**Background**

Molecular biology laboratories set up PCR plates and sequencing libraries by hand, which is slow and risks mixing samples. They need an enclosed benchtop liquid handling workstation that pipettes unattended. They run the machines themselves, and their own technicians repair them with hand tools.

**Goals**

- Pipette with eight channels, 1 to 200 µl each, over a ten-position deck.
- Fill lines of eight wells at once, and also take single samples from 1.5 ml tubes to any well of the plates.
- Hold at least 20 tubes of 1.5 ml and 24 of 0.2 ml at 10 °C or less in a 25 °C room.
- Move between the farthest positions in at most 1.5 s, not counting raising and lowering.
- Keep aerosols from neighbouring benches: air blown out of the enclosure passes an H13 filter, which is changed without opening the enclosure.
- Allow decontamination between runs with the enclosure shut.
- Let deck fittings come off for cleaning and go back without teaching positions again.

**Constraints**

- 200 machines a year.
- Bench space 850 mm wide and 900 mm deep, including handles and rear plugs. Nothing may rise above 1,400 mm over the bench, open or shut.
- Mass at most 100 kg.
- Access for hands at least 450 mm wide and 300 mm high, opened with at most 60 N and staying fully open by itself.
- Plates to ANSI/SLAS: 127.76 x 85.48 mm, wells at 9 mm pitch; deep-well plates are 44 mm high.
- Standard 200 µl tips, 50 mm long, in racks of 96. Seating eight takes up to 220 N.
- 230 V supply, 350 W.
- IEC 61010-1. Opening the enclosure, or pressing a stop button, must end every hazard inside.

## Design

**What the tips and the bench decide**

The liquid weighs almost nothing. The load that sizes this machine is seating eight tips: 220 N down at the nozzles, and the same force up into the arm. The second driver is width, because the arm needs room beside the deck.

I first try five columns of two positions. At about 132 mm pitch the nozzles must travel 4 x 132 + 99 = 627 mm. The head reaches 58 mm left of the nozzles, and the arm with its cable chain 144 mm right. With 56 mm for walls and skirts that makes 885 mm, over the 850 allowed. Three columns, with four rows at 96 mm pitch, need 267 + 99 = 366 mm over the wells. I give X 440 mm, so that the arm can also park to the right, in a machine 750 mm wide. Two columns are full and the third has two positions, which makes ten. The waste chute takes the free front corner.

**An arm from the rear**

A bridge carried at both ends would be stiffer, but its front rail would cross the access opening just where hands go in. So I cantilever the Y beam from an X axis behind the deck. A ledge covers that axis, and two risers pass through slots in it.

The worst tip rack lies at y 287, and the X rails at y 597 and 687. Seating loads the front rail with 220 x 400 / 90 = 978 N. With the sideways offset of the nozzles, the worst block sees about 620 N, against a catalogue static rating above 5 kN for size 15.

The Y beam is a 90 x 30 x 5 aluminium box. Over the 310 mm from the front rail to the nozzles it bends 0.03 mm under 220 N. Twist adds about 0.09 mm at the nozzles, which stand 117 mm to its left. The same twist swings the nozzles' ends about 0.2 mm sideways. A nozzle's nose has a radius of 1.7 mm and the tip's mouth 2.65 mm, so they find each other within 0.95 mm. But these sums leave out the give of the guides, above all the roll of the single Y rail; the swing under full load has still to be worked out.

The X beam is a 120 x 60 x 6 box on two 12 mm uprights, pinned to a 10 mm base plate. I buy box section and mill both rail seats in one set-up, so straightness doesn't depend on the extrusion.

**Drives**

- **X:** the arm is about 10 kg. At 3 m/s² it needs 30 N plus friction. A NEMA 23 closed-loop stepper running at 0.8 N m on a belt of 72 mm a turn gives 0.8 x 2π / 0.072 = 70 N.
- **Y:** about 5 kg needs 15 N plus friction. A NEMA 17 at 0.29 N m on 40 mm a turn gives 45 N.
- **Z:** on that same belt, 220 N would need 1.4 N m, three times the motor's 0.45, and a brake too. A Tr8 x 4 screw at 50 % efficiency gives 0.29 x 2π x 0.5 / 0.004 = 228 N. It is also on the edge of locking itself, so the motor's detent holds the pipette without power. The price is speed: full force is there only up to 50 mm/s.

X and Y have no brakes. If the power is cut at 400 mm/s the arm carries 0.5 x 10 x 0.4² = 0.8 J, and each bumper takes 1 J. How long it coasts, and whether a hand can reach it through the opening door by then, must be settled before release.

**Eight cylinders at 9 mm**

A 3.5 mm piston displaces 9.62 µl a millimetre. On a 2 mm lead screw with 200 steps a turn, one step is 0.1 µl. A 5 mm piston would shorten the stroke, but a step would be 0.2 µl, too coarse for 1 µl. Drawing 200 µl with an air gap and a calibration allowance takes 22.5 mm of the 36 mm stroke.

The pistons are ground 316 stainless, and float sideways in a comb so that none binds in its FKM O-ring. A spring holds each ring on its gland's floor; otherwise it would shift at every reversal and spoil small volumes.

A second motor could eject the tips. I use the last 6 mm of the piston stroke instead, which saves that motor and its wiring. The ejector plate is stepped by 0.7 mm, so it strips one pair at a time. I estimate 70 N at the drive, which is rated at 130 N.

**One tip among eight nozzles**

The 1.5 ml tubes stand at 14.5 mm pitch, so they need a single tip. With a 50 mm tip on a well's floor, the seven bare nozzles would be at z 223.5, below the tops of the tube block (233) and the racked tips (239). I choose an extended 80 mm tip, which leaves them at 253.5. It isn't the brief's standard 50 mm tip, so the buyer must be asked. The tallest things on the deck, the long tips in their block, reach 253. That would leave only 0.5 mm, so the controller must stop the long tip 1 mm above a well's floor, which makes it 1.5 mm; that limit isn't in the model yet. The front nozzle serves the two front plates, and the rear nozzle the two rear ones.

**Deck**

Plates lie in nests of 128.3 x 86 mm, milled in two aluminium carriers. Each carrier sits on two pins, by a hole and a slot, so it returns to its place after cleaning. An 8 mm aluminium grid backs each tip rack, because the thin plastic rack would otherwise span a 113 x 75 mm opening under 220 N.

The aluminium tube block holds 25 large and 32 small tubes. It bears on a Peltier cooler's plate alone, inside an acetal collar that insulates its foot.

**A door that stays within the bench**

A door hinged at the top would swing some 700 mm toward the user, and standing upright it would reach about 1,550 mm. I let it slide 400 mm up its own 5 degree lean, on two rails. More travel would need longer rails: fully open, they end 11 mm below the lower blocks.

Two springs at the rear lift it through cords, with 74 N shut and 39 N open against its 57 N. Ball plungers in notches hold 47 N at both ends, against 18 N out of balance. If one cord breaks with the door open, 57 - 19.5 = 37.5 N pulls it down, and the plungers still hold. But they do so by only 47 - 37.5 = 9.5 N, so a knock on the handle could drop the door on someone's arms, and part-way up there is no notch to hold it. That misses IEC 61010-1. Before release, the door needs a catch that stops it at any height when a cord fails, and the model doesn't have one. How a slack cord trips it, what it grips in the 2.5 mm between the cord's anchor and the front frame, and how far the door drops first have still to be worked out. The right blocks guide the door. The left ones float 1 mm each way, so the rails don't fight each other.

A fan blows the hood's air out through an H13 cell on the roof. Nine clamps hold the cell from outside. A 6 W UV-C lamp under the roof is there to decontaminate the inside, and the acrylic panes absorb its light.

**Making 200 a year**

That volume doesn't carry moulds for a hood, so most parts need none:

- Skirts are 1.5 mm steel, laser-cut, bent and welded; the roof is 2 mm aluminium, laser-cut and rolled. All are powder-coated.
- The sides are routed from 10 mm ABS sheet.
- Structural parts are milled 6061, with mating seats cut in one set-up where they must agree.
- The door rim is the exception: one extruded profile, bent soft round 60 mm corners and then aged.

Rails, motors, belts, fans and cooler are catalogue parts that a technician can order; the Z screw's ends are machined to order.

**Wiring, assembly and service**

One five-core trunk runs through the X and Y chains to a junction board on the arm and another on the head, and a hanging loop feeds the pipette. The stop button and the door switch each have two contacts, one for each of two relays in series, which cut the motors and the lamp. The logic stays on, so the encoders of X, Y and Z keep their positions when the door opens.

Assembly goes from the base up: uprights, X axis, electronics, deck, skirts, then the arm with its head. The hood is built on a bench and lowered on. The rear panel and the filter come last.

The power supply comes out from the rear on its own plate. Once its covers are off, the pipette leaves on four screws and returns to two pins. Holes in the ledge admit a long key to the X belt's tensioner. Replacing X blocks is harder: the hood must come off, and then the arm from its two bolts, before the ledge lifts.

**Check against the brief**

- Ten positions, eight channels: met. The nozzles reach at least 6 mm past the outermost wells.
- ANSI/SLAS plates: met, if no nest is milled under 128.3 x 86 mm; the largest plate allowed is 128.26 x 85.98 mm. Raised, the 50 mm tips end at z 296 and the long tip at z 266, over deep-well plates at z 221.
- Single samples to any well: all are within reach, but only with the long tip, on which the buyer's answer is open; the 1.5 mm over the racked long tips is to be tested.
- 1 to 200 µl: the range is met by stroke; accuracy at 1 µl is to be tested by weighing. The piston drive has no encoder, only stall detection.
- Tip seating, 220 N: to be tested. The drive is rated at just that and peaks at 315 N, but the screw's efficiency is assumed.
- Crossing time: 440 / 400 + 0.13 = 1.23 s, met.
- Tube count: met, 25 and 32. 10 °C: to be tested.
- Bench space: met. It is 750 mm wide and 788 mm deep over handle and rear fittings, which leaves 112 mm for plugs.
- Height: 1,228 mm with the door open, met.
- Mass: about 85 kg by a tally of the parts, which is under 100; to be weighed.
- Access: 358 mm high, and over 500 mm wide beside the parked arm; met.
- Door force: about 50 N, to be tested. It stays fully open, but left just short of either end it can creep back by up to 60 mm.
- Filter changed from outside: met. Filtered exhaust: to be tested, because the ledge's slots join the hood to the electronics bay, whose rear fan I therefore mount to blow inward. Make-up air enters through gaps unfiltered, so this protects the room more than the samples.
- Decontamination: lamp fitted; the time it needs on the deck is to be worked out, and its effect in shadowed places, and any leak of its light round the door, to be tested.
- Deck fittings returning to place: to be tested. The pins locate the carriers, but a fitting has about 0.5 mm of play in its nest.
- Power: 10.4 A x 24 V = 250 W with everything at its peak, or about 295 W from the mains at 85 % efficiency, met.
- Repair with hand tools: not shown for the pipette's pressed bushes and glued guide rods, which need a repair method or a spare pipette.
- IEC 61010-1: not met, because the door can fall on someone's arms when a cord breaks; the rest, and the stop functions, to be tested.

design.py (build123d, millimetres) builds the pieces and their assembly, and ends with product, the parts list, where each made piece names the folder of its shop programs. Its other words: bodies: what moves as one, the first standing still; joins: how the copies of a body hold; joints: a tree, each at 0 in the pose drawn; stops: copies that meet at the end of a range; couples: gears, screws, belts and cables; followers: pushed along until they touch; springs: their two ends; cables: drawn only; order: each copy with the way it comes from, and how far; show: about six seconds of the product at work; yearly: how many are made in a year; spec: the ratings, loads, sizes and flows of such a product; drives: what moves each axis; tools: tool points with their payload. Part 1 of 6:

FILE: design.py
"""Enclosed liquid handling workstation: a cantilevered XYZ arm with an eight-channel pipette over a ten-position deck.

Sizes are in the machine's frame: x to the right from its middle, y to the rear from the plinth's front, z up from the bench.
A pair is (from, to). Each piece has its own datum, and its sketch planes are measured from there.
"""
import functools
import math
from dataclasses import dataclass, replace

from build123d import *


RIGHT, LEFT, REAR, FRONT, UP, DOWN = (Vector(v) for v in ((1, 0, 0), (-1, 0, 0), (0, 1, 0), (0, -1, 0), (0, 0, 1), (0, 0, -1)))
HANDS = (1, -1)


def about(centre, width):
    return centre - width / 2, centre + width / 2


def both(centre, offset):
    return centre - offset, centre + offset


def size(pair):
    return pair[1] - pair[0]


def middle(pair):
    return (pair[0] + pair[1]) / 2


def row(centre, pitch, count):
    return [centre + pitch * (k - (count - 1) / 2) for k in range(count)]


def seat(at, up, across=None):
    """The place of a piece whose z points along up, and whose x points along across."""
    return Plane(origin=at, x_dir=across, z_dir=up).location


# ---------------------------------------------------------------- Base and skirts
HALF, DEPTH = 375, 762
SKIRT_Z, PLINTH_Z, CHEEK_Z, ROOF_Z = 10.5, 108, 466, 830
LEAN, STEP_LEAN = 5, 4
SKIRT_T, SKIRT_R, SKIRT_SEAM, SKIRT_FLANGE, SEAM_GAP = 1.5, 20, 30, 25, 0.3
STEP_Y, STEP_R_LOW, STEP_R_TOP = 526, 30, 25
BASE_X, BASE_Y, BASE_Z, BASE_R = (-370, 370), (6, 758), (12, 22), 18
FOOT_AT = [(hand * 300, y) for hand in HANDS for y in (70, 640)]
DECK_X, DECK_Y, DECK_Z = (-356, 356), (38, 563), (102, PLINTH_Z)
DECK_POST_AT = [(hand * x, y) for hand in HANDS for x, fore in ((150, 90), (320, 110)) for y in (fore, 545)]
PLINTH = seat((0, 0, SKIRT_Z), FRONT.rotate(Axis.X, -LEAN), RIGHT)
BUTTON_X, BUTTON_S, BUTTON_HOLE = 300, 50, 22.3
NAMEPLATE_X, NAMEPLATE_S, STATUS_X, STATUS_T = (126, 180), (62, 72), (180, 204), 4

# ---------------------------------------------------------------- Rear housing
HOUSING_T, HOUSING_Y, HOUSING_HALF, HOUSING_R, LEDGE_Z = 1.5, 552, 305, 4, 450
UPRIGHT_X, UPRIGHT_Y, NOTCH_RELIEF = (326, 338), (567.5, 735), (7, 2)
TRAY_Y, TRAY_Z = (566, UPRIGHT_Y[0]), (60, 305)
SLOT_X, SLOT_W = (-290, 310), 22
HARNESS_X, HARNESS_Y = (312, 336), 740
PANEL_T, PANEL_Z = 1.5, (12, 481)
SUPPLY_X, SUPPLY_Z, SUPPLY_H, SUPPLY_THREAD = (-290, -75), (130, 245), 30, 3  # an LRS-350 case: a screw may enter its underside by 3 at most
SUPPLY_PLATE_Y, SUPPLY_EARS, INLET_FLANGE, KEY_HOLE = (TRAY_Y[1], TRAY_Y[1] + 2.5), 16, 5, 7
MAIN_BOARD, MAIN_AT = (170, 110), (90, 185)
INLET_AT, HOST_AT, VENT_AT, EARTH_AT = (-120, 70), (90, 70), (-190, 190), (-40, 90)
VENT_FAN, VENT_FAN_HOLES = 60, 50
PANEL_EARTH_AT, GROMMET_HOLE, GROMMET_WAY, GROMMET_LIP = (-70, 60), 12, 8, 1.5
TAG_RING, TAG_T, TAG_BARREL, TAG_BARREL_D, TOOTHED_T = (4.3, 8), 0.8, (8, 16), 4, 0.5  # DIN 46234 ring terminals and DIN 6798 A washers, pressed flat
BOARD_T, BOARD_LIFT = 1.6, 8

# ---------------------------------------------------------------- Hood: the front frame and the door are measured in x, s up the lean, and n out of it
HOOD, ROOF_T, SHOULDER_R, SEAM_Z, SEAM_Y = 357, 2, 55, 758, 711
FRAME_Y, FRAME_Z, FRAME_T, FRAME_H = 26, 109, 10, 724
LEANING = seat((0, FRAME_Y, FRAME_Z), FRONT.rotate(Axis.X, -LEAN), RIGHT)
OPENING_HALF, OPENING_S = 300, (45, 672)
SIDE_X, SIDE_TOP, SIDE_NOTCH = (347, HOOD), 774, (563, 453)
WINDOW_Z, WINDOW_REAR, WINDOW_STEP, WINDOW_MARGIN, WINDOW_R, WINDOW_STEP_R, WINDOW_BEVEL = (151, 720), 682, (492, 509), 68, 25, 45, 4
PANE_T, PANE_LAP, PANE_SCREW_LAP = 3, 16, 9
POST_W, POST_T, POST_S = 25, 3, (50, 630)
WALL_T, WALL_Z, WALL_FLANGE_Y, WALL_TAB_Y, WALL_TAB = 2, 452, 749, 712, 18
NUT_STRIP_HALF, NUT_STRIP_Z = 288, (454, 481)
TRIM_T, TRIM_HALF, TRIM_LEG = 2, 280, 38
LAMP_Y, LAMP_Z, LAMP_HALF, LAMP_GLASS, LAMP_SOCKET = 241, 796, 150, 103, 8
FAN_Y, FAN, FAN_HOLES, FAN_H, GUARD_WIRE = 340, 120, 105, 25, 1.6
SEAL_GAP, FILTER_H, PACK_H = 2, 65, 50  # the corners and the clamps stand on the roof, and leave the seal a third squeezed
FILTER_X, FILTER_Y, FILTER_Z = (-263.5, 263.5), (191.5, 756.5), (ROOF_Z + SEAL_GAP, ROOF_Z + SEAL_GAP + FILTER_H)
FILTER_FLANGE, FILTER_T, CORNER_LEGS, GASKET_T = 15, 1.5, (16, 8), 3
FILTER_LIP, TOE, TOE_HOLE, TOE_GAP = 5, (20, 25, 5), 12.5, 1

DOOR_S, DOOR_R, DOOR_N, DOOR_NOSE, DOOR_TRAVEL = (4, 722), 60, (2, 28), 12, 400
DOOR_PLATE_N, DOOR_PANE_N, STILE_N = (20.5, 22.5), (22.5, 26.5), (12.5, 20.5)
DOOR_RIM_W, DOOR_RIM_T, DOOR_REBATE = 13, 3, 5
DOOR_CLEAR_HALF, DOOR_CLEAR_S, DOOR_SILL = 296, (64, 668), (254, 75)
HANDLE_HALF, HANDLE_S, HANDLE_H, HANDLE_BAR, HANDLE_FOOT = 230, (40, 60), 25, 9, 20
DOOR_RAIL_X, DOOR_RAIL_S, DOOR_BLOCK_S = 336, (62, 662), (490, 625)
STILE_X, STILE_S, STILE_CHANNEL, STILE_CHANNEL_H = (305, 345), about(middle(DOOR_RAIL_S), 634), (315, 327), 5
STILE_PIN_S, STILE_PIN, STILE_PIN_FLANGE, STILE_PIN_WAY, STILE_PIN_RELIEF = both(middle(STILE_S), 250), (4, 6), (5.5, 0.8), 4.1, (7, 1)  # ISO 13918 weld pins
STILE_SLOT = 2
ANCHOR_X, ANCHOR_S, ANCHOR_N = (304, 346), (45, 61), (2.5, STILE_N[0])
CORD_X, SHEAVE_S, SHEAVE_R, SHEAVE_LIFT, REAR_SHEAVE_LIFT, SHEAVE_HOLES = 318, 672, 8, 13, 18, 16
DOOR_STOP_X, DOOR_BLOCK_GRIP = 325, 5
# The right blocks are fixed and guide the door. The left ones float 1 each way, on flanged bushes in slots, and only hold it to the frame
FLOAT, FLOAT_BUSH, FLOAT_FLANGE, FLOAT_PLAY = 1, (3.2, 5), (8, 1), 0.1
FLOAT_WEB = DOOR_BLOCK_GRIP - FLOAT_FLANGE[1] - FLOAT_PLAY
DOOR_SENSOR_AT, DOOR_SENSOR_D, ACTUATOR = (311, middle(ANCHOR_S)), 12, (8, 4)
DETENT_X, DETENT_S, DETENT_M, DETENT_L, DETENT_BALL, DETENT_STROKE, DETENT_GAP, NOTCH_H = 310, middle(STILE_S) + DOOR_TRAVEL / 2, 10, 19, 6, 2, 0.7, 2.2
DETENT_N, BALL_N = STILE_N[0] - DETENT_GAP, STILE_N[0] + NOTCH_H - DETENT_BALL / math.sqrt(2)
SPRING_X, SPRING_Y, SPRING_Z, SPRING_WAY = 293, 747, (45, 715), 24
HOOK_R, HOOK_LIFT = 6, 12  # the cord is doubled round a sheave on the spring's hook
FALL_X = both(SPRING_X, HOOK_R)
# The springs lift the door's 57 N with 74 N when it is shut and 39 N when it is open. At both ends two ball plungers stand with 23 N each in notches of 90 degrees,
# which hold 47 N without any friction, and let go at about 50 N on the handle. In between they drag 13 N on dry tracks. Screwing them in or out sets all this
DOOR_SPRING = dict(wire=1.8, outer=19, active_coils=120, free_length=249, fitted_length=size(SPRING_Z), ends="hooks")


def lean_y(z, n=-FRAME_T):
    """Where a plane of the leaning front lies at height z."""
    return FRAME_Y + (z - FRAME_Z) * math.tan(math.radians(LEAN)) - n / math.cos(math.radians(LEAN))


def step_y(z, foot=STEP_Y, foot_z=PLINTH_Z):
    return foot + (z - foot_z) * math.tan(math.radians(STEP_LEAN))


# ---------------------------------------------------------------- Standard units
@dataclass(frozen=True)
class Guide:
    """A miniature rail and its block: MGN catalogue sizes."""
    width: float
    height: float
    pitch: float
    block_w: float
    block_l: float
    block_h: float
    skirt: float
    holes: tuple
    thread: float
    recess: float = 4.5


@dataclass(frozen=True)
class Motor:
    """A stepper with a NEMA flange."""
    square: float
    length: float
    holes: float
    screw: float
    pilot: float
    shaft: float
    shaft_l: float
    thread: float = 4.5


@dataclass(frozen=True)
class Belt:
    """A toothed belt, drawn to its roots, and its pulleys."""
    pitch: float
    teeth: int
    width: float
    back: float
    pulley_r: float
    flange: float
    hub: float


MGN15 = Guide(15, 10, 40, 32, 42, 16, 4, (20, 25), 4)
MGN12 = Guide(12, 8, 25, 27, 34.7, 13, 3, (15, 20), 3.5)
NEMA23 = Motor(57, 78, 47.14, 4, 38.1, 8, 24, 7)
NEMA17 = Motor(42, 66, 31, 3, 22, 5, 20)
NEMA14 = Motor(35, 40, 26, 3, 22, 5, 73)
HTD3 = Belt(3, 24, 15, 1.2, 11.1, 28, 18)
GT2 = Belt(2, 20, 9, 0.8, 6.1, 18, 14)
BUFFER_D, BUFFER_H, BUFFER_STUD = 8, 12, 4
STOP, STOP_HOLES, STOP_AXIS, BUMPER_D, BUMPER_H = (44, 10, 12), 9, 7.5, 12, 10
STOP_REACH, RAIL_SPARE = STOP[0] + BUMPER_H, 5  # from one stop block's middle to the next one's when they meet; rail left over for the bumper's stroke
TRUNK_D, LOOP_D, SADDLE = 7, 5, (15, 10, 5)
SENSOR_HOLES, SENSOR_H, FLAG_H, FLAG_HOLE = 9.5, 12, 9, 8
CHAIN_D, CHAIN_LIFT, CHAIN_HOLES, CHAIN_END_L = 14, 10.5, 7, 30
RAIL_SEAT, RAIL_SEAT_W, BOX_R, LIP = 0.5, 16, 0.5, 2  # rails lie against the edges of their seats, and blocks against a lip
DOOR_RAIL_N = STILE_N[0] + RAIL_SEAT

# ---------------------------------------------------------------- X axis
X_RANGE = (-410, 30)
X_BEAM_X, X_BEAM_Y, X_BEAM_Z, X_BEAM_WALL = (-350, 350), (582, 702), (310, 370), 6
X_RAIL_Y, X_RAIL_Z = both(middle(X_BEAM_Y), 45), X_BEAM_Z[1] - RAIL_SEAT
# With a bumper crushed by 4, the carriage stays 6 from the motor's bracket, and 3.5 from the idler's at the inner end of its slots
X_CARRIAGE_X, X_CARRIAGE_Y, X_CARRIAGE_Z = (162, 272), (577, 705), (X_RAIL_Z + MGN15.block_h, X_RAIL_Z + MGN15.block_h + 12)
X_BLOCK_X = (X_CARRIAGE_X[0] + MGN15.block_l / 2, X_CARRIAGE_X[1] - MGN15.block_l / 2)
X_RAIL_X = (X_CARRIAGE_X[0] + X_RANGE[0] - RAIL_SPARE, X_CARRIAGE_X[1] + X_RANGE[1] + RAIL_SPARE)
X_STRIKER_X, X_STOP_Y = 230, 621
X_BELT_Y, X_BELT_Z, X_MOTOR_X, X_IDLER_X = 636, X_CARRIAGE_Z[1] + HTD3.pulley_r + HTD3.back, -290, 330
BRACKET_T, X_MOTOR_Y, X_IDLER_Y = 4, 656, 647
X_CLAMP_X, X_CLAMP_L, X_SADDLE_X, X_HOME_AT = 195, 40, 191, (middle(X_CARRIAGE_X) + X_RANGE[1] - 5, middle(X_BEAM_Y))
X_CHAIN_Y, X_CHAIN_X, X_TRAY_X, X_TRAY_Y = 719, (0, 195), (-30, 300), (X_BEAM_Y[1], 735)

# ---------------------------------------------------------------- Y axis
Y_RANGE = (-295, 5)
Y_BEAM_X, Y_BEAM_Y, Y_BEAM_Z, Y_BEAM_WALL = (237.5, 267.5), (110, 716), (459, 549), 5
RISER_X, RISER_W, RISER_LIP = (233.5, Y_BEAM_X[1]), 16, 3
Y_COVER_X, Y_COVER_Z, COVER_T = (239, 272), (454, 550), 1
CAP_T, CAP_LEFT, CAP_BULGE_Z, CAP_SPIGOT = 3, 219, (466, 538), 12
Y_TRAY_X, Y_TRAY_Y, Y_TRAY_H, TRAY_T = (245, 275), (165, 735), 23, 1.5
Y_RAIL_X, Y_RAIL_Z, Y_BLOCK_Y = Y_BEAM_X[0] + RAIL_SEAT, 486, (439, 493)
Y_RAIL_Y = (Y_BLOCK_Y[0] - MGN15.block_l / 2 + Y_RANGE[0] - RAIL_SPARE, Y_BLOCK_Y[1] + MGN15.block_l / 2 + Y_RANGE[1] + RAIL_SPARE)
Y_STRIKER_Y, Y_STOP_Z, Y_TAKE_UP = 512, 541, 6
Y_BELT_X, Y_BELT_Z, Y_MOTOR_Y, Y_IDLER_Y = 230, 524, 680, 132
Y_MOUNT_X, Y_MOUNT_Y, Y_MOUNT_Z = (212, Y_BEAM_X[0]), (656, 715), (488, 546)
Y_HOME_AT, Y_CHAIN_Y, Y_CHAIN_ARCH = (532, 477), (450, 565), (30, 80)
JUNCTION, JUNCTION_HOLES, ARM_BOARD_AT = (70, 44), 31, (600, 488)
CHAIN_ARM_T, CHAIN_ARM_Z, CHAIN_ARM_X, CHAIN_ARM_Y = 2, (604, 636, 668), 279, (497, 545, 600)

# ---------------------------------------------------------------- Head and Z axis
Z_RANGE = (-130, 0)
HEAD_X, HEAD_Y, HEAD_Z = (77, 218), (410, 535), (427, 650)
GRILLE_X, GRILLE_Z, GRILLE_ROWS, GRILLE_SLOT, GRILLE_WEB = (92.5, 141), (571, 613.5), 10, 2.8, 2
CARRIAGE_X, CARRIAGE_Y, CARRIAGE_Z = (208, HEAD_X[1]), (HEAD_Y[0] + COVER_T, HEAD_Y[1] - COVER_T), (HEAD_Z[0], 648)
CARRIAGE_PAD_X, CARRIAGE_PAD_Z = Y_RAIL_X - MGN15.block_h, (463, 506)
JAW_X, JAW_Y, JAW_Z = (CARRIAGE_X[1], 235), (455, 485), (507, Y_BELT_Z - GT2.pulley_r - GT2.back)
Z_RAIL_X, Z_RAIL_Y, Z_RAIL_Z = CARRIAGE_X[0] + RAIL_SEAT, 440, (437, 637)
Z_BLOCK_Z = (Z_RAIL_Z[0] - Z_RANGE[0] + MGN12.block_l / 2, Z_RAIL_Z[1] - MGN12.block_l / 2)
Z_SCREW_X, Z_SCREW_Y, Z_SCREW_D, Z_LEAD, Z_SCREW_Z = 186, Y_BLOCK_Y[1], 8, 4, (376, 559)
Z_HOUSING_Z, RETAINER_T, BEARING_626 = (531, 580), 2, (6, 19, 6)
SLIDE_X, SLIDE_Y, SLIDE_Z = (162, Z_RAIL_X - MGN12.block_h), about(Z_RAIL_Y, 32), (510, 636)
SLIDE_ARM_X, SLIDE_ARM_Y, SLIDE_ARM_Z, FORK = 193, 526, 520, 10.4
Z_HOME_AT, HEAD_BOARD_AT, HEAD_INLET_AT = (517, 515), (135, 596), (122, 631)
BOARD_PLATE_X, BOARD_PLATE_Y, BOARD_PLATE_Z = (84, HEAD_X[1]), (529, CARRIAGE_Y[1]), (568, 646)

# ---------------------------------------------------------------- Pipette
P_RANGE, EJECT = (-36, 0), 6
PIPETTE_X, PIPETTE_Y, PIPETTE_Z = (82, 204), (414, 531), (375, 565)
NOZZLE_X, NOZZLE_Y, CHANNELS, WELL_PITCH = 135, 480, 8, 9  # they reach 6 past the outermost wells
CHANNEL_Y = row(NOZZLE_Y, WELL_PITCH, CHANNELS)
BACK_X, BACK_Y, BACK_Z = (154, SLIDE_X[0]), (PIPETTE_Y[0] + COVER_T, PIPETTE_Y[1] - COVER_T), (378, 640)
CYLINDER_X, CYLINDER_Y, CYLINDER_Z, CYLINDER_D = (112, BACK_X[0]), about(NOZZLE_Y, 96), (380, 434), 3.8
PISTON_D, PISTON_Z, PISTON_NECK, PISTON_HEAD = 3.5, (424, 479), 2, 2
# The stroke, from the top stop: the home switch trips at 1.5, and zero lies at 25. Above zero, 200 microlitres with an air gap of 10 and 3 % for calibration take 22.5;
# below it, a blow-out of 35 takes 3.6, and ends 1.4 short of the ejector
PER_MM, P_ZERO, AIR_GAP, BLOW_OUT = math.pi * PISTON_D ** 2 / 4, -25, 10, 35
# Each piston's O-ring is squeezed 15 % and greased with PFPE: it drags 2.5 N, and 7.5 N at break-out. Springs hold the ring on the gland's floor with 10 N, and the piston on the comb with 14 N
SEAL_CORD, FOLLOWER = 1, (3.6, 5.1, 1)
SEAL_SPRING = dict(wire=0.6, outer=5, active_coils=3, free_length=7.3, fitted_length=5, ends="closed")
GLAND = (5.2, SEAL_CORD + FOLLOWER[2] + SEAL_SPRING["fitted_length"])
GLAND_Z = CYLINDER_Z[1] - GLAND[1]
NECK_PLAY, COMB_SLOT, NOZZLE_GLAND, GLAND_LEAD = 0.2, 2.6, (5.5, 1.3), 0.3
PISTON_SPRING = dict(wire=0.6, outer=3.5, active_coils=8, free_length=11.5, fitted_length=9, ends="closed")
PISTON_LEAD, NOZZLE_LEAD, NOZZLE_M, NOZZLE_RELIEF, EJECTOR_M, EJECTOR_RELIEF = (0.4, 1), (0.7, 1), 5, (3.9, 1.5), 3, (2.3, 1.3)
PLATE_T, PLATE_X, PLATE_SCREW_X, SEAL_PLATE_W = 2, (125.5, 142), 129.5, 73
BAR_X, BAR_Y, BAR_Z = (CYLINDER_X[0], PLATE_X[1]), about(NOZZLE_Y, 92), (PISTON_Z[1] - PISTON_HEAD, 494)
P_SCREW_X, P_LEAD, GUIDE_Y, GUIDE_D, GUIDE_L = 120, 2, both(NOZZLE_Y, 30), 6, 100
BUSH_D, BUSH_L, BUSH_FLANGE, F7, H7, R7 = 10, 16, (14, 2), -0.02, 0.01, 0.03  # ISO 2795 bushes: r7 in an H7 seat, which closes the bore to H7, on an f7 rod
BRIDGE_X, BRIDGE_Z = (101, BACK_X[0]), (511, 519)
P_HOME_AT, P_STOP_AT, LOOP_Y, LOOP_Z = (NOZZLE_X + 1, GUIDE_Y[1] + 1), (NOZZLE_X + 1, GUIDE_Y[0] - 10), 445, 436
NOZZLE_D, NOZZLE_HEX, NOZZLE_THREAD, NOZZLE_BODY, NOZZLE_STEM, NOZZLE_CONE = 8, (6, 8), 7, 26, 8, (5.2, 4.8, 5.5)  # for 200 microlitre tips
NOZZLE_BORE, NOZZLE_WAY, TIP_L, TIP_COLLAR = 2, (2.5, 26), 50, 7
# A single tip goes on the front nozzle for the front plates, and on the rear one for the rear plates; either reaches the tubes.
# It is an extended one: with its point on a well's floor, the seven bare nozzles stand above all that is on the deck
LONG_TIP_L = 80
EJECTOR_Y, EJECTOR_Z, EJECTOR_D, EJECTOR_W, EJECTOR_T, EJECTOR_STEP = both(NOZZLE_Y, 41.5), CYLINDER_Z[0] - NOZZLE_BODY, 4, 11, 7, 0.7
EJECTOR_TOP, NOZZLE_END_Z = BAR_Z[0] - PLATE_T + P_RANGE[0] + EJECT, EJECTOR_Z - NOZZLE_STEM - NOZZLE_CONE[2]
CLIP_Z, CLIP_GROOVE, SPRING_SEAT_Z = EJECTOR_TOP - 3, (3.2, 0.7), 412
GROOVE_Z, EJECTOR_STUD = CLIP_Z - 0.1, 5.5
EJECTOR_SPRING = dict(wire=0.6, outer=6.5, active_coils=15, free_length=39, fitted_length=CLIP_Z - SPRING_SEAT_Z, ends="closed")
PIPETTE_BOARD, PIPETTE_BOARD_AT = (56, 72), (444, 602)

# ---------------------------------------------------------------- Deck
SLAS, SLAS_R = (127.76, 85.48), 3.18  # ANSI/SLAS 1 footprint; it allows sides 0.5 longer, and corners down to 1.6
NEST, NEST_R, NEST_LEAD, NEST_Z, NEST_WINDOW = (128.3, 86), 1.6, 0.8, 177, (112, 70)
COLUMNS, ROWS = (-219, -87, 48), row(335, 96, 4)
CARRIER_Z, CARRIER_RIM, LEG_T = (162, 180), 53, 10
WIDE_X, NARROW_X = (-290, -20), about(COLUMNS[2], 134)
WIDE_Y, NARROW_Y = (ROWS[0] - CARRIER_RIM, ROWS[3] + CARRIER_RIM), (ROWS[2] - CARRIER_RIM, ROWS[3] + CARRIER_RIM)
WIDE_LEG_Y, NARROW_LEG_Y = (WIDE_Y[0] + LEG_T / 2, middle(WIDE_Y), WIDE_Y[1] - LEG_T / 2), (NARROW_Y[0] + LEG_T / 2, middle(NARROW_Y), NARROW_Y[1] - LEG_T / 2)
HOLDER_H, HOLDER_W, HOLDER_FOOT, HOLDER_BORE, HOLDER_BORE_R = 52, 87.5, 8, (113, 75), 7
HOLDER_WAY, GRID_T, GRID_HOLE = (109, 71), 8, 6.5
HOLDER_NOTCH_Y, HOLDER_NOTCH_D = 15.5, 7
RACK, RACK_T, RACK_PIN_X, RACK_PIN_Y = (115, 88), 3, 60.5, (-22, 22, 35)
PLATE_BLOCK, TUBE_BLOCK, DEEP_WELL_H, SKIRT_RECESS, NOTCH_W = (114, 78, 17), (122, 78, 48), 44, 2, 36
SPIGOT_H, SPIGOT_PLAY, SPIGOT_LEAD, KEY_CORNER = 3, 0.2, 1, 6
TUBES_X, TUBE_PITCH, TUBE_DEPTH = -21, 14.5, 36
TRAY_H, TRAY_EARS, TRAY_FLOOR = 37, 5, 6
COOLER_Z, COLLAR_H, COLLAR_RECESS = (132, 161), 10, 2
COLLAR_RELIEF, PIN_SLOT = 1, 5.5
CHUTE_AT, CHUTE, CHUTE_TOP, CHUTE_STEP, CHUTE_EDGE = (77, ROWS[0]), (26, 88), 190, (148, 160), 1
CHUTE_NECK, CHUTE_WAY, CHUTE_R, CHUTE_FOOT = 76, (20, 72), 6.5, (102, 12)  # the way passes a row of eight tips, 69.6 over their collars
BIN, BIN_RIM, BIN_MOUTH, BIN_FLOOR, BIN_WALL = (162, 176, 100), 3, (138, 152), (120, 134), 2  # EN 631 container GN 1/6
LID_Z, LID_PIN_X = (DECK_Z[1] + BIN_RIM, DECK_Z[1] + BIN_RIM + 2), CHUTE_AT[0] + 87

# ---------------------------------------------------------------- Fasteners
PITCH = {2.5: 0.45, 3: 0.5, 4: 0.7, 5: 0.8, 6: 1, 8: 1.25, 10: 1.5}
CLEARANCE = {2.9: 3.4, 3: 3.4, 3.5: 4, 4: 4.5, 5: 5.5, 6: 6.6, 8: 9}
CAP_HEAD = {3: 5.5, 4: 7, 5: 8.5, 6: 10, 8: 13}
NUT, LOCK_NUT = {3: (5.5, 2.4), 4: (7, 3.2), 5: (8, 4.7)}, {4: 5, 5: 6.2}
CLINCH = {3: (4.2, 6.3, 1.5), 4: (5.4, 7.9, 2)}
CAP, BUTTON, SUNK, GRUB, TAPPING, STUD = "ISO4762", "ISO7380", "ISO10642", "ISO4026", "TAPPING", "STUD"
FASTENERS = []


class Screws:
    """Like fasteners of one joint. grip: from the seat of the head to the start of the thread that it takes. With twin, the other side has the same."""

    def __init__(self, name, kind, d, length, grip, way, seats, frame=Location(), twin=False):
        self.name, self.kind, self.d, self.length, self.grip = name, kind, d, length, grip
        planes = [Plane(frame * seat(at, way)) for at in seats]
        self.axes = [(p.origin, p.z_dir) for p in planes]
        if twin:
            self.axes += [(Vector(-at.X, at.Y, at.Z), Vector(-way.X, way.Y, way.Z)) for at, way in self.axes]
        self.names = [f"{name}-{k + 1}" for k in range(len(self.axes))]
        self.bought = {TAPPING: f"{kind} {d}x{length}"}.get(kind, f"{kind} M{d}x{length}")
        FASTENERS.append(self)

    def copies(self):
        if self.kind == STUD:
            return [seat(at, way) * make_stud(self.d, self.length) for at, way in self.axes]
        return [seat(at, -way) * make_screw(self.kind, self.d, self.length) for at, way in self.axes]

    def nuts(self):
        """Hexagon nuts at the end of the grip."""
        return [seat(at + way * self.grip, way) * make_nut(self.d, *NUT[self.d]) for at, way in self.axes]

    def clinch_nuts(self):
        """Self-clinching nuts in the last sheet of the grip."""
        return [seat(at + way * self.grip, way) * make_clinch_nut(self.d) for at, way in self.axes]


class Pins:
    """Like ISO 2338 pins of one joint. Seats lie in the joint's face; each pin is pressed as far as held along way, and the other piece slides onto the rest."""

    def __init__(self, name, d, length, held, way, seats):
        self.name, self.d, self.length, self.held, self.bought = name, d, length, held, f"ISO2338 {d}x{length}"
        self.axes, self.names = [(Vector(at), way) for at in seats], [f"{name}-{k + 1}" for k in range(len(seats))]
        FASTENERS.append(self)

    def copies(self):
        return [seat(at + way * self.held, -way) * make_dowel(self.d, self.length) for at, way in self.axes]


def grid(xs, ys, zs):
    return [(x, y, z) for x in xs for y in ys for z in zs]


def rail_holes(guide, span):
    return row(middle(span), guide.pitch, int((size(span) - 10) // guide.pitch) + 1)


def board_holes(board, at):
    return [(u, v) for u in about(at[0], board[0] - 8) for v in about(at[1], board[1] - 8)]


def window(lap):
    """The corners of a side window, grown by lap."""
    low, high, rear, ledge = WINDOW_Z[0] - lap, WINDOW_Z[1] + lap, WINDOW_REAR + lap, WINDOW_STEP[1] - lap
    front, edge = (lambda z: lean_y(z) + WINDOW_MARGIN - lap), (lambda z: step_y(z, WINDOW_STEP[0], WINDOW_Z[0]) + lap)
    r = WINDOW_R + lap
    return [(front(low), low, r), (edge(low), low, r), (edge(ledge), ledge, WINDOW_STEP_R - lap), (rear, ledge, r), (rear, high, r), (front(high), high, r)]


PANE_HOLES = [*((y, WINDOW_Z[1] + PANE_SCREW_LAP) for y in row(414, 175, 3)), (WINDOW_REAR + PANE_SCREW_LAP, 620), (638, WINDOW_STEP[1] - PANE_SCREW_LAP),
              *((step_y(z, WINDOW_STEP[0], WINDOW_Z[0]) + PANE_SCREW_LAP, z) for z in (218, 390)), *((y, WINDOW_Z[0] - PANE_SCREW_LAP) for y in row(316, 127, 3)),
              *((lean_y(z) + WINDOW_MARGIN - PANE_SCREW_LAP, z) for z in row(435, 200, 3))]
UPRIGHT_MID, ROOF_IN, WALL_Y, PANEL_Y = middle(UPRIGHT_X), ROOF_Z - ROOF_T, DEPTH - WALL_T, DEPTH + PANEL_T
Y_TRAY_Z, X_TRAY_Z = Y_COVER_Z[1] + TRAY_T, X_BEAM_Z[0] + TRAY_T
CHAIN_SHELF_Z = CHAIN_ARM_Z[1] + CHAIN_ARM_T
SHEAVE_Y = SPRING_Y - SHEAVE_R

# Base, deck and skirts
UPRIGHT_SCREWS = Screws("Upright screw", CAP, 6, 25, size(BASE_Z), UP, grid([UPRIGHT_MID], row(middle(UPRIGHT_Y), 60, 3), [BASE_Z[0]]), twin=True)
UPRIGHT_PINS = Pins("Upright pin", 6, 16, 9, UP, grid(both(0, UPRIGHT_MID), both(middle(UPRIGHT_Y), 30), [BASE_Z[1]]))
DECK_SCREWS = Screws("Deck screw", SUNK, 5, 16, size(DECK_Z), DOWN, [(x, y, DECK_Z[1]) for x, y in DECK_POST_AT])
PLINTH_SCREWS = Screws("Plinth screw", BUTTON, 4, 10, SKIRT_T, UP, grid(row(0, 250, 3), [17], [SKIRT_Z]))
CHEEK_SCREWS = Screws("Cheek screw", BUTTON, 4, 10, SKIRT_T, UP, grid([360], row(390, 300, 3), [SKIRT_Z]), twin=True)
TRAY_SCREWS = Screws("Tray screw", BUTTON, 4, 10, size(TRAY_Y), REAR, grid([UPRIGHT_MID], [TRAY_Y[0]], [80]), twin=True)
HOUSING_SCREWS = Screws("Housing screw", BUTTON, 4, 12, HOUSING_T + size(TRAY_Y), REAR, grid([UPRIGHT_MID], [TRAY_Y[0] - HOUSING_T], (140, 280)), twin=True)
LEDGE_SCREWS = Screws("Ledge screw", BUTTON, 4, 10, HOUSING_T, DOWN, grid([UPRIGHT_MID], (574.5, 719), [LEDGE_Z + HOUSING_T]), twin=True)
PANEL_SCREWS = Screws("Panel screw", BUTTON, 4, 8, PANEL_T + SKIRT_T, FRONT, grid([362], [PANEL_Y], row(240, 200, 3)), twin=True)
WALL_SCREWS = Screws("Wall screw", BUTTON, 3, 8, PANEL_T + WALL_T + HOUSING_T, FRONT, grid(row(0, 140, 5), [PANEL_Y], about(middle(NUT_STRIP_Z), 13)))
# Electrics
SUPPLY_SCREWS = Screws("Supply screw", BUTTON, 4, 5, size(SUPPLY_PLATE_Y), REAR, grid(about(middle(SUPPLY_X), 150), [SUPPLY_PLATE_Y[0]], about(middle(SUPPLY_Z), 50)))
SUPPLY_STUDS = Screws("Supply stud", STUD, 4, 10, SUPPLY_PLATE_Y[1] - TRAY_Y[0], REAR, grid(about(middle(SUPPLY_X), size(SUPPLY_X) + SUPPLY_EARS), [TRAY_Y[0]], about(middle(SUPPLY_Z), 90)))
MAIN_BOARD_Y = TRAY_Y[0] + BOARD_LIFT
MAIN_SCREWS = Screws("Main board screw", BUTTON, 3, 6, BOARD_T, FRONT, grid(row(MAIN_AT[0], (MAIN_BOARD[0] - 8) / 2, 3), [MAIN_BOARD_Y + BOARD_T], about(MAIN_AT[1], MAIN_BOARD[1] - 8)))
EARTH_STUD = Screws("Earth stud", STUD, 4, 15, size(TRAY_Y), REAR, [(EARTH_AT[0], TRAY_Y[0], EARTH_AT[1])])
PANEL_EARTH_STUD = Screws("Panel earth stud", STUD, 4, 10, PANEL_T, FRONT, [(PANEL_EARTH_AT[0], PANEL_Y, PANEL_EARTH_AT[1])])
INLET_SCREWS = Screws("Inlet screw", BUTTON, 3, 10, PANEL_T + INLET_FLANGE, FRONT, grid(both(INLET_AT[0], 20), [PANEL_Y], [INLET_AT[1]]))
HOST_SCREWS = Screws("Socket screw", BUTTON, 3, 6, PANEL_T, FRONT, grid(both(HOST_AT[0], 14), [PANEL_Y], [HOST_AT[1]]))
VENT_SCREWS = Screws("Vent fan screw", BUTTON, 4, 8, PANEL_T, FRONT, grid(about(VENT_AT[0], VENT_FAN_HOLES), [PANEL_Y], about(VENT_AT[1], VENT_FAN_HOLES)))
# X axis
X_BEAM_SCREWS = Screws("X beam screw", CAP, 6, 20, X_BEAM_WALL, DOWN, grid([UPRIGHT_MID], row(middle(X_BEAM_Y), 45, 3), [X_BEAM_Z[0] + X_BEAM_WALL]), twin=True)
X_BEAM_PINS = Pins("X beam pin", 6, 16, 10, DOWN, grid(both(0, UPRIGHT_MID), [middle(X_BEAM_Y) - 22.5], [X_BEAM_Z[0]]))
X_RAIL_SCREWS = Screws("X rail screw", CAP, 3, 10, MGN15.height - MGN15.recess, DOWN, grid(rail_holes(MGN15, X_RAIL_X), X_RAIL_Y, [X_RAIL_Z + MGN15.height - MGN15.recess]))
X_BLOCK_SCREWS = Screws("X block screw", CAP, 3, 12, 8.5, DOWN, grid([x for c in X_BLOCK_X for x in about(c, MGN15.holes[0])], [y for c in X_RAIL_Y for y in about(c, MGN15.holes[1])], [X_CARRIAGE_Z[0] + 8.5]))
RISER_SCREWS = Screws("Riser screw", CAP, 5, 16, 6.5, UP, grid(both(middle(RISER_X), 10), X_RAIL_Y, [X_CARRIAGE_Z[1] - 6.5]))
RISER_PINS = Pins("Riser pin", 4, 12, 7, DOWN, grid([middle(RISER_X)], X_RAIL_Y, [X_CARRIAGE_Z[1]]))
X_MOTOR_SCREWS = Screws("X motor screw", CAP, 4, 10, BRACKET_T, REAR, grid(about(X_MOTOR_X, NEMA23.holes), [X_MOTOR_Y - BRACKET_T], about(X_BELT_Z, NEMA23.holes)))
X_BRACKET_SCREWS = Screws("X bracket screw", CAP, 5, 10, BRACKET_T, DOWN, grid(both(X_MOTOR_X, 18), [620], [X_BEAM_Z[1] + BRACKET_T]))
X_TENSION_SCREWS = Screws("X tension screw", CAP, 6, 10, BRACKET_T, DOWN, grid(both(X_IDLER_X, 9), [669], [X_BEAM_Z[1] + BRACKET_T]))
X_HUB_L = 21
X_AXLE = Screws("X idler axle", CAP, 5, 35, X_HUB_L + BRACKET_T, REAR, [(X_IDLER_X, X_IDLER_Y - X_HUB_L, X_BELT_Z)])
X_GRUB = Screws("X pulley screw", GRUB, 4, 5, 0, DOWN, [(X_MOTOR_X, X_BELT_Y + HTD3.width / 2 + 6, X_BELT_Z + NEMA23.shaft / 2 - 0.5 + 5)])
X_CLAMP_SCREWS = Screws("X clamp screw", CAP, 4, 12, 5, DOWN, grid(both(X_CLAMP_X, 14), both(X_BELT_Y, 12.5), [X_CARRIAGE_Z[1] + 5]))
X_TRAY_SCREWS = Screws("X tray screw", BUTTON, 4, 8, TRAY_T, FRONT, grid(row(middle(X_TRAY_X), 140, 3), [X_TRAY_Y[0] + TRAY_T], [X_BEAM_Z[0] + 28]))
X_CHAIN_FOOT = Screws("X chain foot screw", SUNK, 3, 8, 3 + TRAY_T, DOWN, grid(both(X_CHAIN_X[0], CHAIN_HOLES), [X_CHAIN_Y], [X_TRAY_Z + 3]))
X_CHAIN_HEAD = Screws("X chain head screw", SUNK, 3, 8, 3, DOWN, grid(both(X_CHAIN_X[1], CHAIN_HOLES), [X_CHAIN_Y], [X_CARRIAGE_Z[1] + 3]))
# Y axis
ARM_BOLTS = Screws("Arm bolt", CAP, 8, 20, Y_BEAM_WALL, DOWN, grid([middle(Y_BEAM_X)], X_RAIL_Y, [Y_BEAM_Z[0] + Y_BEAM_WALL]))
Y_RAIL_SCREWS = Screws("Y rail screw", CAP, 3, 10, MGN15.height - MGN15.recess, RIGHT, grid([Y_RAIL_X - MGN15.height + MGN15.recess], rail_holes(MGN15, Y_RAIL_Y), [Y_RAIL_Z]))
Y_BLOCK_SCREWS = Screws("Y block screw", CAP, 3, 12, 8.5, RIGHT, grid([CARRIAGE_PAD_X - 8.5], [y for c in Y_BLOCK_Y for y in about(c, MGN15.holes[0])], about(Y_RAIL_Z, MGN15.holes[1])))
Y_MOTOR_SCREWS = Screws("Y motor screw", CAP, 3, 8, 4, LEFT, grid([Y_MOUNT_X[0] + 4], about(Y_MOTOR_Y, NEMA17.holes), about(Y_BELT_Z, NEMA17.holes)))
Y_MOUNT_SCREWS = Screws("Y mount screw", CAP, 4, 30, size(Y_MOUNT_X), RIGHT, [(Y_MOUNT_X[0], y, z) for y, z in ((709, 539), (709, 495), (663, 495))])
Y_HUB_L = 13.5
Y_AXLE = Screws("Y idler axle", CAP, 4, 25, Y_HUB_L + Y_BEAM_WALL, RIGHT, [(Y_BEAM_X[0] - Y_HUB_L, Y_IDLER_Y, Y_BELT_Z)])
Y_GRUB = Screws("Y pulley screw", GRUB, 3, 4, 0, DOWN, [(Y_BELT_X - GT2.width / 2 - 6, Y_MOTOR_Y, Y_BELT_Z + NEMA17.shaft / 2 - 0.5 + 4)])
JAW_SCREWS = Screws("Jaw screw", CAP, 3, 12, 6, RIGHT, grid([CARRIAGE_X[1] - 6], both(middle(JAW_Y), 11), [middle(JAW_Z)]))
Y_CLAMP_SCREWS = Screws("Y clamp screw", CAP, 3, 10, 3.5, DOWN, grid([221.8], both(middle(JAW_Y), 4.5), [JAW_Z[1] + 3.5]))
CAP_SCREW = Screws("Cap screw", BUTTON, 3, 12, COVER_T + Y_BEAM_WALL + 0.2, DOWN, [(middle(Y_BEAM_X), Y_BEAM_Y[0] + CAP_SPIGOT / 2, Y_COVER_Z[1])])
Y_TRAY_SCREWS = Screws("Y tray screw", BUTTON, 3, 8, TRAY_T + COVER_T, DOWN, grid([middle(Y_TRAY_X)], (185, 335, 645), [Y_TRAY_Z]))
Y_CHAIN_FOOT = Screws("Y chain foot screw", SUNK, 3, 10, 3 + TRAY_T + COVER_T, DOWN, grid([middle(Y_TRAY_X)], both(Y_CHAIN_Y[0], CHAIN_HOLES), [Y_TRAY_Z + 3]))
Y_CHAIN_HEAD = Screws("Y chain head screw", SUNK, 3, 8, 3 + CHAIN_ARM_T, DOWN, grid([middle(Y_TRAY_X)], both(Y_CHAIN_Y[1], CHAIN_HOLES), [CHAIN_SHELF_Z + 3]))
CHAIN_ARM_SCREWS = Screws("Chain arm screw", BUTTON, 4, 10, CHAIN_ARM_T, LEFT, grid([CARRIAGE_X[1] + CHAIN_ARM_T], both(512, 9), [616]))
ARM_BOARD_X = Y_BEAM_X[0] - BOARD_LIFT
ARM_BOARD_SCREWS = Screws("Arm board screw", BUTTON, 3, 6, BOARD_T, RIGHT, grid([ARM_BOARD_X - BOARD_T], both(ARM_BOARD_AT[0], JUNCTION_HOLES), [ARM_BOARD_AT[1]]))
# Head
Z_RAIL_SCREWS = Screws("Z rail screw", CAP, 3, 10, MGN12.height - MGN12.recess, RIGHT, grid([Z_RAIL_X - MGN12.height + MGN12.recess], [Z_RAIL_Y], rail_holes(MGN12, Z_RAIL_Z)))
Z_BLOCK_SCREWS = Screws("Z block screw", CAP, 3, 12, 9, RIGHT, grid([SLIDE_X[1] - 9], about(Z_RAIL_Y, MGN12.holes[1]), [z for c in Z_BLOCK_Z for z in about(c, MGN12.holes[0])]))
Z_MOTOR_SCREWS = Screws("Z motor screw", CAP, 3, 55, size(Z_HOUSING_Z) + RETAINER_T, UP, grid(about(Z_SCREW_X, NEMA17.holes), about(Z_SCREW_Y, NEMA17.holes), [Z_HOUSING_Z[0] - RETAINER_T]))
Z_HOUSING_SCREWS = Screws("Z housing screw", CAP, 4, 12, 5.5, LEFT, grid([CARRIAGE_X[0] + 5.5], both(Z_SCREW_Y, 9.5), (553, 574)))
Z_GRUBS = Screws("Coupling screw", GRUB, 3, 6, 0, RIGHT, grid([Z_SCREW_X - NEMA17.shaft / 2 + 0.5 - 6], [Z_SCREW_Y], both(Z_SCREW_Z[1] + 0.5, 6)))
Z_NUT_SCREWS = Screws("Z nut screw", CAP, 3, 16, SLIDE_ARM_Z - SLIDE_Z[0], UP, grid([Z_SCREW_X], both(Z_SCREW_Y, 8.5), [SLIDE_Z[0]]))
HEAD_FRONT_SCREWS = Screws("Head front screw", BUTTON, 3, 6, COVER_T, REAR, grid([middle(CARRIAGE_X)], [HEAD_Y[0]], (445, 630)))
HEAD_REAR_SCREWS = Screws("Head rear screw", BUTTON, 3, 6, COVER_T, FRONT, grid([middle(CARRIAGE_X)], [HEAD_Y[1]], (445, 552)))
BOARD_PLATE_SCREWS = Screws("Board plate screw", SUNK, 3, 12, size(BOARD_PLATE_Y), FRONT, grid([middle(CARRIAGE_X)], [BOARD_PLATE_Y[1]], (580, 636)))
HEAD_BOARD_Y = BOARD_PLATE_Y[0] - BOARD_LIFT
HEAD_BOARD_SCREWS = Screws("Head board screw", BUTTON, 3, 6, BOARD_T, REAR, grid(both(HEAD_BOARD_AT[0], JUNCTION_HOLES), [HEAD_BOARD_Y - BOARD_T], [HEAD_BOARD_AT[1]]))
# Pipette
PIPETTE_SCREWS = Screws("Pipette screw", CAP, 4, 16, size(BACK_X), RIGHT, grid([BACK_X[0]], both(Z_RAIL_Y, 8), (530, 556)))
PIPETTE_PINS = Pins("Pipette pin", 4, 12, 7, RIGHT, grid([SLIDE_X[0]], [Z_RAIL_Y], about(middle(SLIDE_Z), size(SLIDE_Z) - 12)))
CYLINDER_SCREWS = Screws("Cylinder screw", SUNK, 4, 14, size(BACK_X), LEFT, grid([BACK_X[1]], both(NOZZLE_Y, 27), both(middle(CYLINDER_Z), 12)))
BRIDGE_SCREWS = Screws("Bridge screw", SUNK, 4, 14, size(BACK_X), LEFT, grid([BACK_X[1]], GUIDE_Y, [middle(BRIDGE_Z)]))
SEAL_SCREWS = Screws("Seal screw", CAP, 3, 8, PLATE_T, DOWN, grid([PLATE_SCREW_X], row(NOZZLE_Y, 27, 3), [CYLINDER_Z[1] + PLATE_T]))
SEAL_PINS = Pins("Seal pin", 3, 8, 6, DOWN, grid([PLATE_SCREW_X], both(NOZZLE_Y, 18), [CYLINDER_Z[1]]))
COMB_SCREWS = Screws("Comb screw", BUTTON, 3, 8, PLATE_T, UP, grid([PLATE_SCREW_X], both(NOZZLE_Y, 18), [BAR_Z[0] - PLATE_T]))

P_MOTOR_SCREWS = Screws("Piston motor screw", CAP, 3, 8, 4.5, UP, grid(about(P_SCREW_X, NEMA14.holes), about(NOZZLE_Y, NEMA14.holes), [BRIDGE_Z[1] - 4.5]))
P_NUT_SCREWS = Screws("Piston nut screw", CAP, 3, 16, 12.5, UP, grid([P_SCREW_X], both(NOZZLE_Y, 8), [BAR_Z[1] - 12.5]))
PIPETTE_FRONT_SCREWS = Screws("Pipette front screw", BUTTON, 3, 6, COVER_T, REAR, grid([middle(BACK_X)], [PIPETTE_Y[0]], (395, 540)))
PIPETTE_REAR_SCREWS = Screws("Pipette rear screw", BUTTON, 3, 6, COVER_T, FRONT, grid([middle(BACK_X)], [PIPETTE_Y[1]], (395, 480)))
PIPETTE_BOARD_X = BACK_X[0] - BOARD_LIFT
PIPETTE_BOARD_SCREWS = Screws("Pipette board screw", BUTTON, 3, 6, BOARD_T, RIGHT, [(PIPETTE_BOARD_X - BOARD_T, y, z) for y, z in board_holes(PIPETTE_BOARD, PIPETTE_BOARD_AT)])
# Hood
ROOF_STUDS = Screws("Roof stud", STUD, 4, 12, size(SIDE_X) - ROOF_T, LEFT, grid([HOOD - ROOF_T], row(446, 120, 5), [(SEAM_Z + SIDE_TOP) / 2]) + grid([HOOD - ROOF_T], [739], row(604, 77, 3)), twin=True)
WALL_STUDS = Screws("Wall stud", STUD, 4, 15, size(SIDE_X) - ROOF_T + WALL_T, LEFT, grid([HOOD - ROOF_T], [722], row(604, 77, 4)), twin=True)
PANE_SCREWS = Screws("Pane screw", TAPPING, 2.9, 9.5, PANE_T, RIGHT, [(SIDE_X[0] - PANE_T, y, z) for y, z in PANE_HOLES], twin=True)
LAMP_STUDS = Screws("Lamp stud", STUD, 4, 10, ROOF_T + 2, DOWN, [(LAMP_HALF + 14, LAMP_Y, ROOF_Z)], twin=True)
FAN_STUDS = Screws("Fan stud", STUD, 4, 35, ROOF_T + FAN_H + GUARD_WIRE, DOWN, grid(about(0, FAN_HOLES), about(FAN_Y, FAN_HOLES), [ROOF_Z]))
SHEAVE_STUDS = Screws("Sheave stud", STUD, 3, 8, ROOF_T + 2, DOWN, grid([FALL_X[0]], both(SHEAVE_Y, SHEAVE_HOLES), [ROOF_Z]), twin=True)
CORD_STUDS = Screws("Cord stud", STUD, 4, 8, ROOF_T, DOWN, [(FALL_X[1], SPRING_Y, ROOF_Z)], twin=True)
FLANGE_STUDS = Screws("Flange stud", STUD, 4, 10, ROOF_T + WALL_T, DOWN, grid(row(0, 200, 3), [DEPTH - 15], [ROOF_Z]))
TOES = [*((Vector(hand * (FILTER_X[1] + TOE_GAP), y, ROOF_Z), RIGHT * hand) for hand in HANDS for y in row(middle(FILTER_Y), 235, 3)),
        *((Vector(x, FILTER_Y[0] - TOE_GAP, ROOF_Z), FRONT) for x in row(0, 170, 3))]
FILTER_SCREWS = Screws("Filter screw", SUNK, 4, 10, TOE[2] + ROOF_T, DOWN, [at + outward * TOE_HOLE + UP * TOE[2] for at, outward in TOES])
# Front frame and door
POST_SCREWS = Screws("Post screw", BUTTON, 4, 12, POST_T, UP, grid([SIDE_X[0] - 13], row(middle(POST_S), 270, 3), [-FRAME_T - POST_T]), LEANING, twin=True)
SIDE_SCREWS = Screws("Side screw", TAPPING, 2.9, 9.5, POST_T, RIGHT, grid([SIDE_X[0] - POST_T], row(middle(POST_S), 160, 4), [-FRAME_T - 15]), LEANING, twin=True)
HEADER_SCREWS = Screws("Header screw", BUTTON, 4, 10, TRIM_T, UP, grid(row(0, 250, 3), [696], [-FRAME_T - TRIM_T]), LEANING)
SILL_SCREWS = Screws("Sill screw", BUTTON, 4, 10, TRIM_T, UP, grid(row(0, 250, 3), [24], [-FRAME_T - TRIM_T]), LEANING)
HOOD_SCREWS = Screws("Hood screw", BUTTON, 4, 8, TRIM_T, DOWN, grid(row(0, 200, 3), [62], [PLINTH_Z + TRIM_T]))
DOOR_RAIL_SCREWS = Screws("Door rail screw", CAP, 3, 10, MGN12.height - MGN12.recess, UP, grid([DOOR_RAIL_X], [rail_holes(MGN12, DOOR_RAIL_S)[k] for k in (0, 5, 9, 14, 18, 23)], [DOOR_RAIL_N - MGN12.height + MGN12.recess]), LEANING, twin=True)
DOOR_BLOCK_HOLES = [(x, s) for x in about(DOOR_RAIL_X, MGN12.holes[1]) for c in DOOR_BLOCK_S for s in about(c, MGN12.holes[0])]
DOOR_BLOCK_SCREWS = Screws("Door block screw", CAP, 3, 8, DOOR_BLOCK_GRIP, UP, [(x, s, -DOOR_BLOCK_GRIP) for x, s in DOOR_BLOCK_HOLES], LEANING, twin=True)
ANCHOR_SCREWS = Screws("Anchor screw", SUNK, 3, 16, size(ANCHOR_N), UP, grid(both(DOOR_RAIL_X, 4.5), [middle(ANCHOR_S)], [ANCHOR_N[0]]), LEANING, twin=True)
HANDLE_SCREWS = Screws("Handle screw", BUTTON, 4, 16, DOOR_PANE_N[1] - DOOR_PLATE_N[0], UP, [(HANDLE_HALF - HANDLE_FOOT / 2, middle(HANDLE_S), DOOR_PLATE_N[0])], LEANING, twin=True)
SHEAVE_SCREWS = Screws("Sheave screw", BUTTON, 3, 8, 2, UP, grid([CORD_X], both(SHEAVE_S, SHEAVE_HOLES), [-FRAME_T - 2]), LEANING, twin=True)
# Carriers
WIDE_TOP_SCREWS = Screws("Wide carrier screw", CAP, 3, 16, 10, DOWN, grid(row(middle(WIDE_X), 128, 3), WIDE_LEG_Y, [CARRIER_Z[0] + 10]))
NARROW_TOP_SCREWS = Screws("Narrow carrier screw", CAP, 3, 16, 10, DOWN, grid(both(COLUMNS[2], 55), NARROW_LEG_Y, [CARRIER_Z[0] + 10]))
WIDE_PINS = Pins("Wide carrier pin", 4, 12, 7, DOWN, grid([COLUMNS[1]], WIDE_LEG_Y[::2], [CARRIER_Z[0]]))
NARROW_PINS = Pins("Narrow carrier pin", 4, 12, 7, DOWN, grid([COLUMNS[2]], NARROW_LEG_Y[::2], [CARRIER_Z[0]]))
COLLAR_PIN = Pins("Collar pin", 3, 8, 5, DOWN, [(COLUMNS[1] - 60, ROWS[1] + 25, NEST_Z)])
LID_PINS = Pins("Lid pin", 4, 12, size(DECK_Z), DOWN, grid([LID_PIN_X], both(CHUTE_AT[1], 60), [DECK_Z[1]]))
CHUTE_SCREWS = Screws("Chute screw", BUTTON, 4, 8, size(LID_Z), UP, grid([CHUTE_AT[0]], both(CHUTE_AT[1], 44), [LID_Z[0]]))
LEG_SCREWS = Screws("Leg screw", CAP, 4, 16, size(DECK_Z), UP, grid(both(middle(WIDE_X), 120), WIDE_LEG_Y, [DECK_Z[0]]) + grid(both(COLUMNS[2], 61), NARROW_LEG_Y, [DECK_Z[0]]))
COOLER_SCREWS = Screws("Cooler screw", CAP, 4, 12, size(DECK_Z), UP, grid(both(COLUMNS[1], 46), both(ROWS[1], 30), [DECK_Z[0]]))
HOLDER_AT = [(COLUMNS[0], ROWS[1]), (COLUMNS[0], ROWS[2]), (COLUMNS[2], ROWS[2])]
DEEP_WELL_AT = [(COLUMNS[0], ROWS[0]), (COLUMNS[1], ROWS[0]), (COLUMNS[1], ROWS[2]), (COLUMNS[2], ROWS[3])]
HOLDER_TOP = NEST_Z + HOLDER_H
RACK_SCREWS = Screws("Rack pin", CAP, 3, 6, 0, DOWN, [at for x, y in HOLDER_AT for at in grid(both(x, RACK_PIN_X), [y + v for v in RACK_PIN_Y], [HOLDER_TOP])])

# Home switches: where the switch stands, the way that it faces, the line of its screws, and where its flag is fixed
HOMES = {"X": (Vector(*X_HOME_AT, X_BEAM_Z[1]), UP, REAR, Vector(middle(X_CARRIAGE_X), X_HOME_AT[1], X_CARRIAGE_Z[0])),
         "Y": (Vector(Y_BEAM_X[0], *Y_HOME_AT), LEFT, DOWN, Vector(CARRIAGE_PAD_X, Y_HOME_AT[0] - Y_RANGE[1], Y_HOME_AT[1])),
         "Z": (Vector(CARRIAGE_X[0], *Z_HOME_AT), LEFT, FRONT, Vector(SLIDE_ARM_X, *Z_HOME_AT)),
         "Piston": (Vector(*P_HOME_AT, BRIDGE_Z[0]), DOWN, REAR, Vector(*P_HOME_AT, BAR_Z[1]))}
HOME_SCREWS = {axis: Screws(f"{axis} switch screw", CAP, 3, 8, 3, -up, [at + up * 3 + across * u for u in both(0, SENSOR_HOLES)]) for axis, (at, up, across, _) in HOMES.items()}
FLAG_SCREWS = {axis: Screws(f"{axis} flag screw", BUTTON, 3, 6, COVER_T, up, [flag - up * COVER_T + across * FLAG_HOLE]) for axis, (_, up, across, flag) in HOMES.items()}
# Stop blocks: where they stand, the way that they face, and the way of their length. A striker carries a bumper on each end, which meets its stop end on
STOPS = {"X stop": (grid([X_STRIKER_X + X_RANGE[0] - STOP_REACH, X_STRIKER_X + X_RANGE[1] + STOP_REACH], [X_STOP_Y], [X_BEAM_Z[1]]), UP, RIGHT),
         "X striker": ([(X_STRIKER_X, X_STOP_Y, X_CARRIAGE_Z[0])], DOWN, RIGHT),
         "Y stop": (grid([Y_BEAM_X[0]], [Y_STRIKER_Y + Y_RANGE[0] - STOP_REACH, Y_STRIKER_Y + Y_RANGE[1] + STOP_REACH], [Y_STOP_Z]), LEFT, REAR),
         "Y striker": ([(CARRIAGE_PAD_X, Y_STRIKER_Y, Y_STOP_Z)], RIGHT, REAR),
         "Z stop": (grid([CARRIAGE_X[0]], [Z_RAIL_Y], about(middle(Z_RAIL_Z), size(Z_RAIL_Z) + STOP[1])), LEFT, REAR)}
STOP_SCREWS = {name: Screws(f"{name} screw", CAP, 4, 16, STOP_AXIS, -up, [Vector(at) + up * STOP_AXIS + along * u for at in seats for u in both(0, STOP_HOLES)])
               for name, (seats, up, along) in STOPS.items()}
BUMPERS = [seat(Vector(at) + up * STOP_AXIS + along * end * STOP[0] / 2, along * end) for (at,), up, along in (STOPS["X striker"], STOPS["Y striker"]) for end in (-1, 1)]
# Cable saddles: where each stands, the way that it faces, and the way of its cable
LOOP_X = BRIDGE_X[0] - SADDLE[2] - LOOP_D / 2
TRUNK_TIES = {"Carriage": (Vector(X_SADDLE_X, X_RAIL_Y[1], X_CARRIAGE_Z[1]), UP, RIGHT), "Riser": (Vector(RISER_X[0], X_RAIL_Y[1], LEDGE_Z - 13), LEFT, UP),
              "Beam": (Vector(Y_BEAM_X[0], 660, 474), LEFT, FRONT)}
LOOP_TIES = {"Head": (Vector(LOOP_X, BOARD_PLATE_Y[0], BOARD_PLATE_Z[0] + 9), FRONT, DOWN), "Bridge": (Vector(BRIDGE_X[0], LOOP_Y, middle(BRIDGE_Z)), LEFT, UP)}
TIE_SCREWS = {name: Screws(f"{name} saddle screw", BUTTON, 3, 6, 2, -up, [at + up * 2]) for name, (at, up, _) in {**TRUNK_TIES, **LOOP_TIES}.items()}


def leaning(x, s, n):
    return (LEANING * Pos(x, s, n)).position


OUT, ALONG_LEAN = Plane(LEANING).z_dir, Plane(LEANING).y_dir
# Buffers under the door's top rim, and above its anchors
DOOR_BUFFERS = [(leaning(hand * x, s, 0), -OUT) for x, s in ((200, DOOR_S[1] - DOOR_RIM_T - BUFFER_D / 2), (DOOR_STOP_X, ANCHOR_S[1] + DOOR_TRAVEL + BUFFER_D / 2)) for hand in HANDS]


# ---------------------------------------------------------------- Sketch planes, outlines and holes
@dataclass(frozen=True)
class Bore:
    """A round hole from its mouth along way. end: through, point or flat. A tapped one is drawn at its thread's diameter as far as that goes."""
    at: Vector
    way: Vector
    d: float
    depth: float
    end: str = "through"
    tap: float = 0
    pitch: float = 0
    tap_depth: float = 0
    sink: float = 0
    fit: bool = False


building = []


def piece(at=(0, 0, 0), frame=Location()):
    """Gives a piece its datum; place is where that lies in the machine."""
    def with_datum(make):
        @functools.cache
        @functools.wraps(make)
        def built():
            building.append(built)
            shape = make()
            building.pop()
            return shape
        built.datum, built.place, built.bores, built.blank = Vector(at), frame * Pos(*at), [], None
        return built
    return with_datum


def placed(make):
    return make.place * make()


def plane(origin, across, normal):
    return Plane(origin=Vector(origin) - (building[-1].datum if building else Vector()), x_dir=across, z_dir=normal)


def top(z):
    """Sketch in x and y; extrudes upward."""
    return plane((0, 0, z), RIGHT, UP)


def side(x):
    """Sketch in y and z; extrudes to the right."""
    return plane((x, 0, 0), REAR, RIGHT)
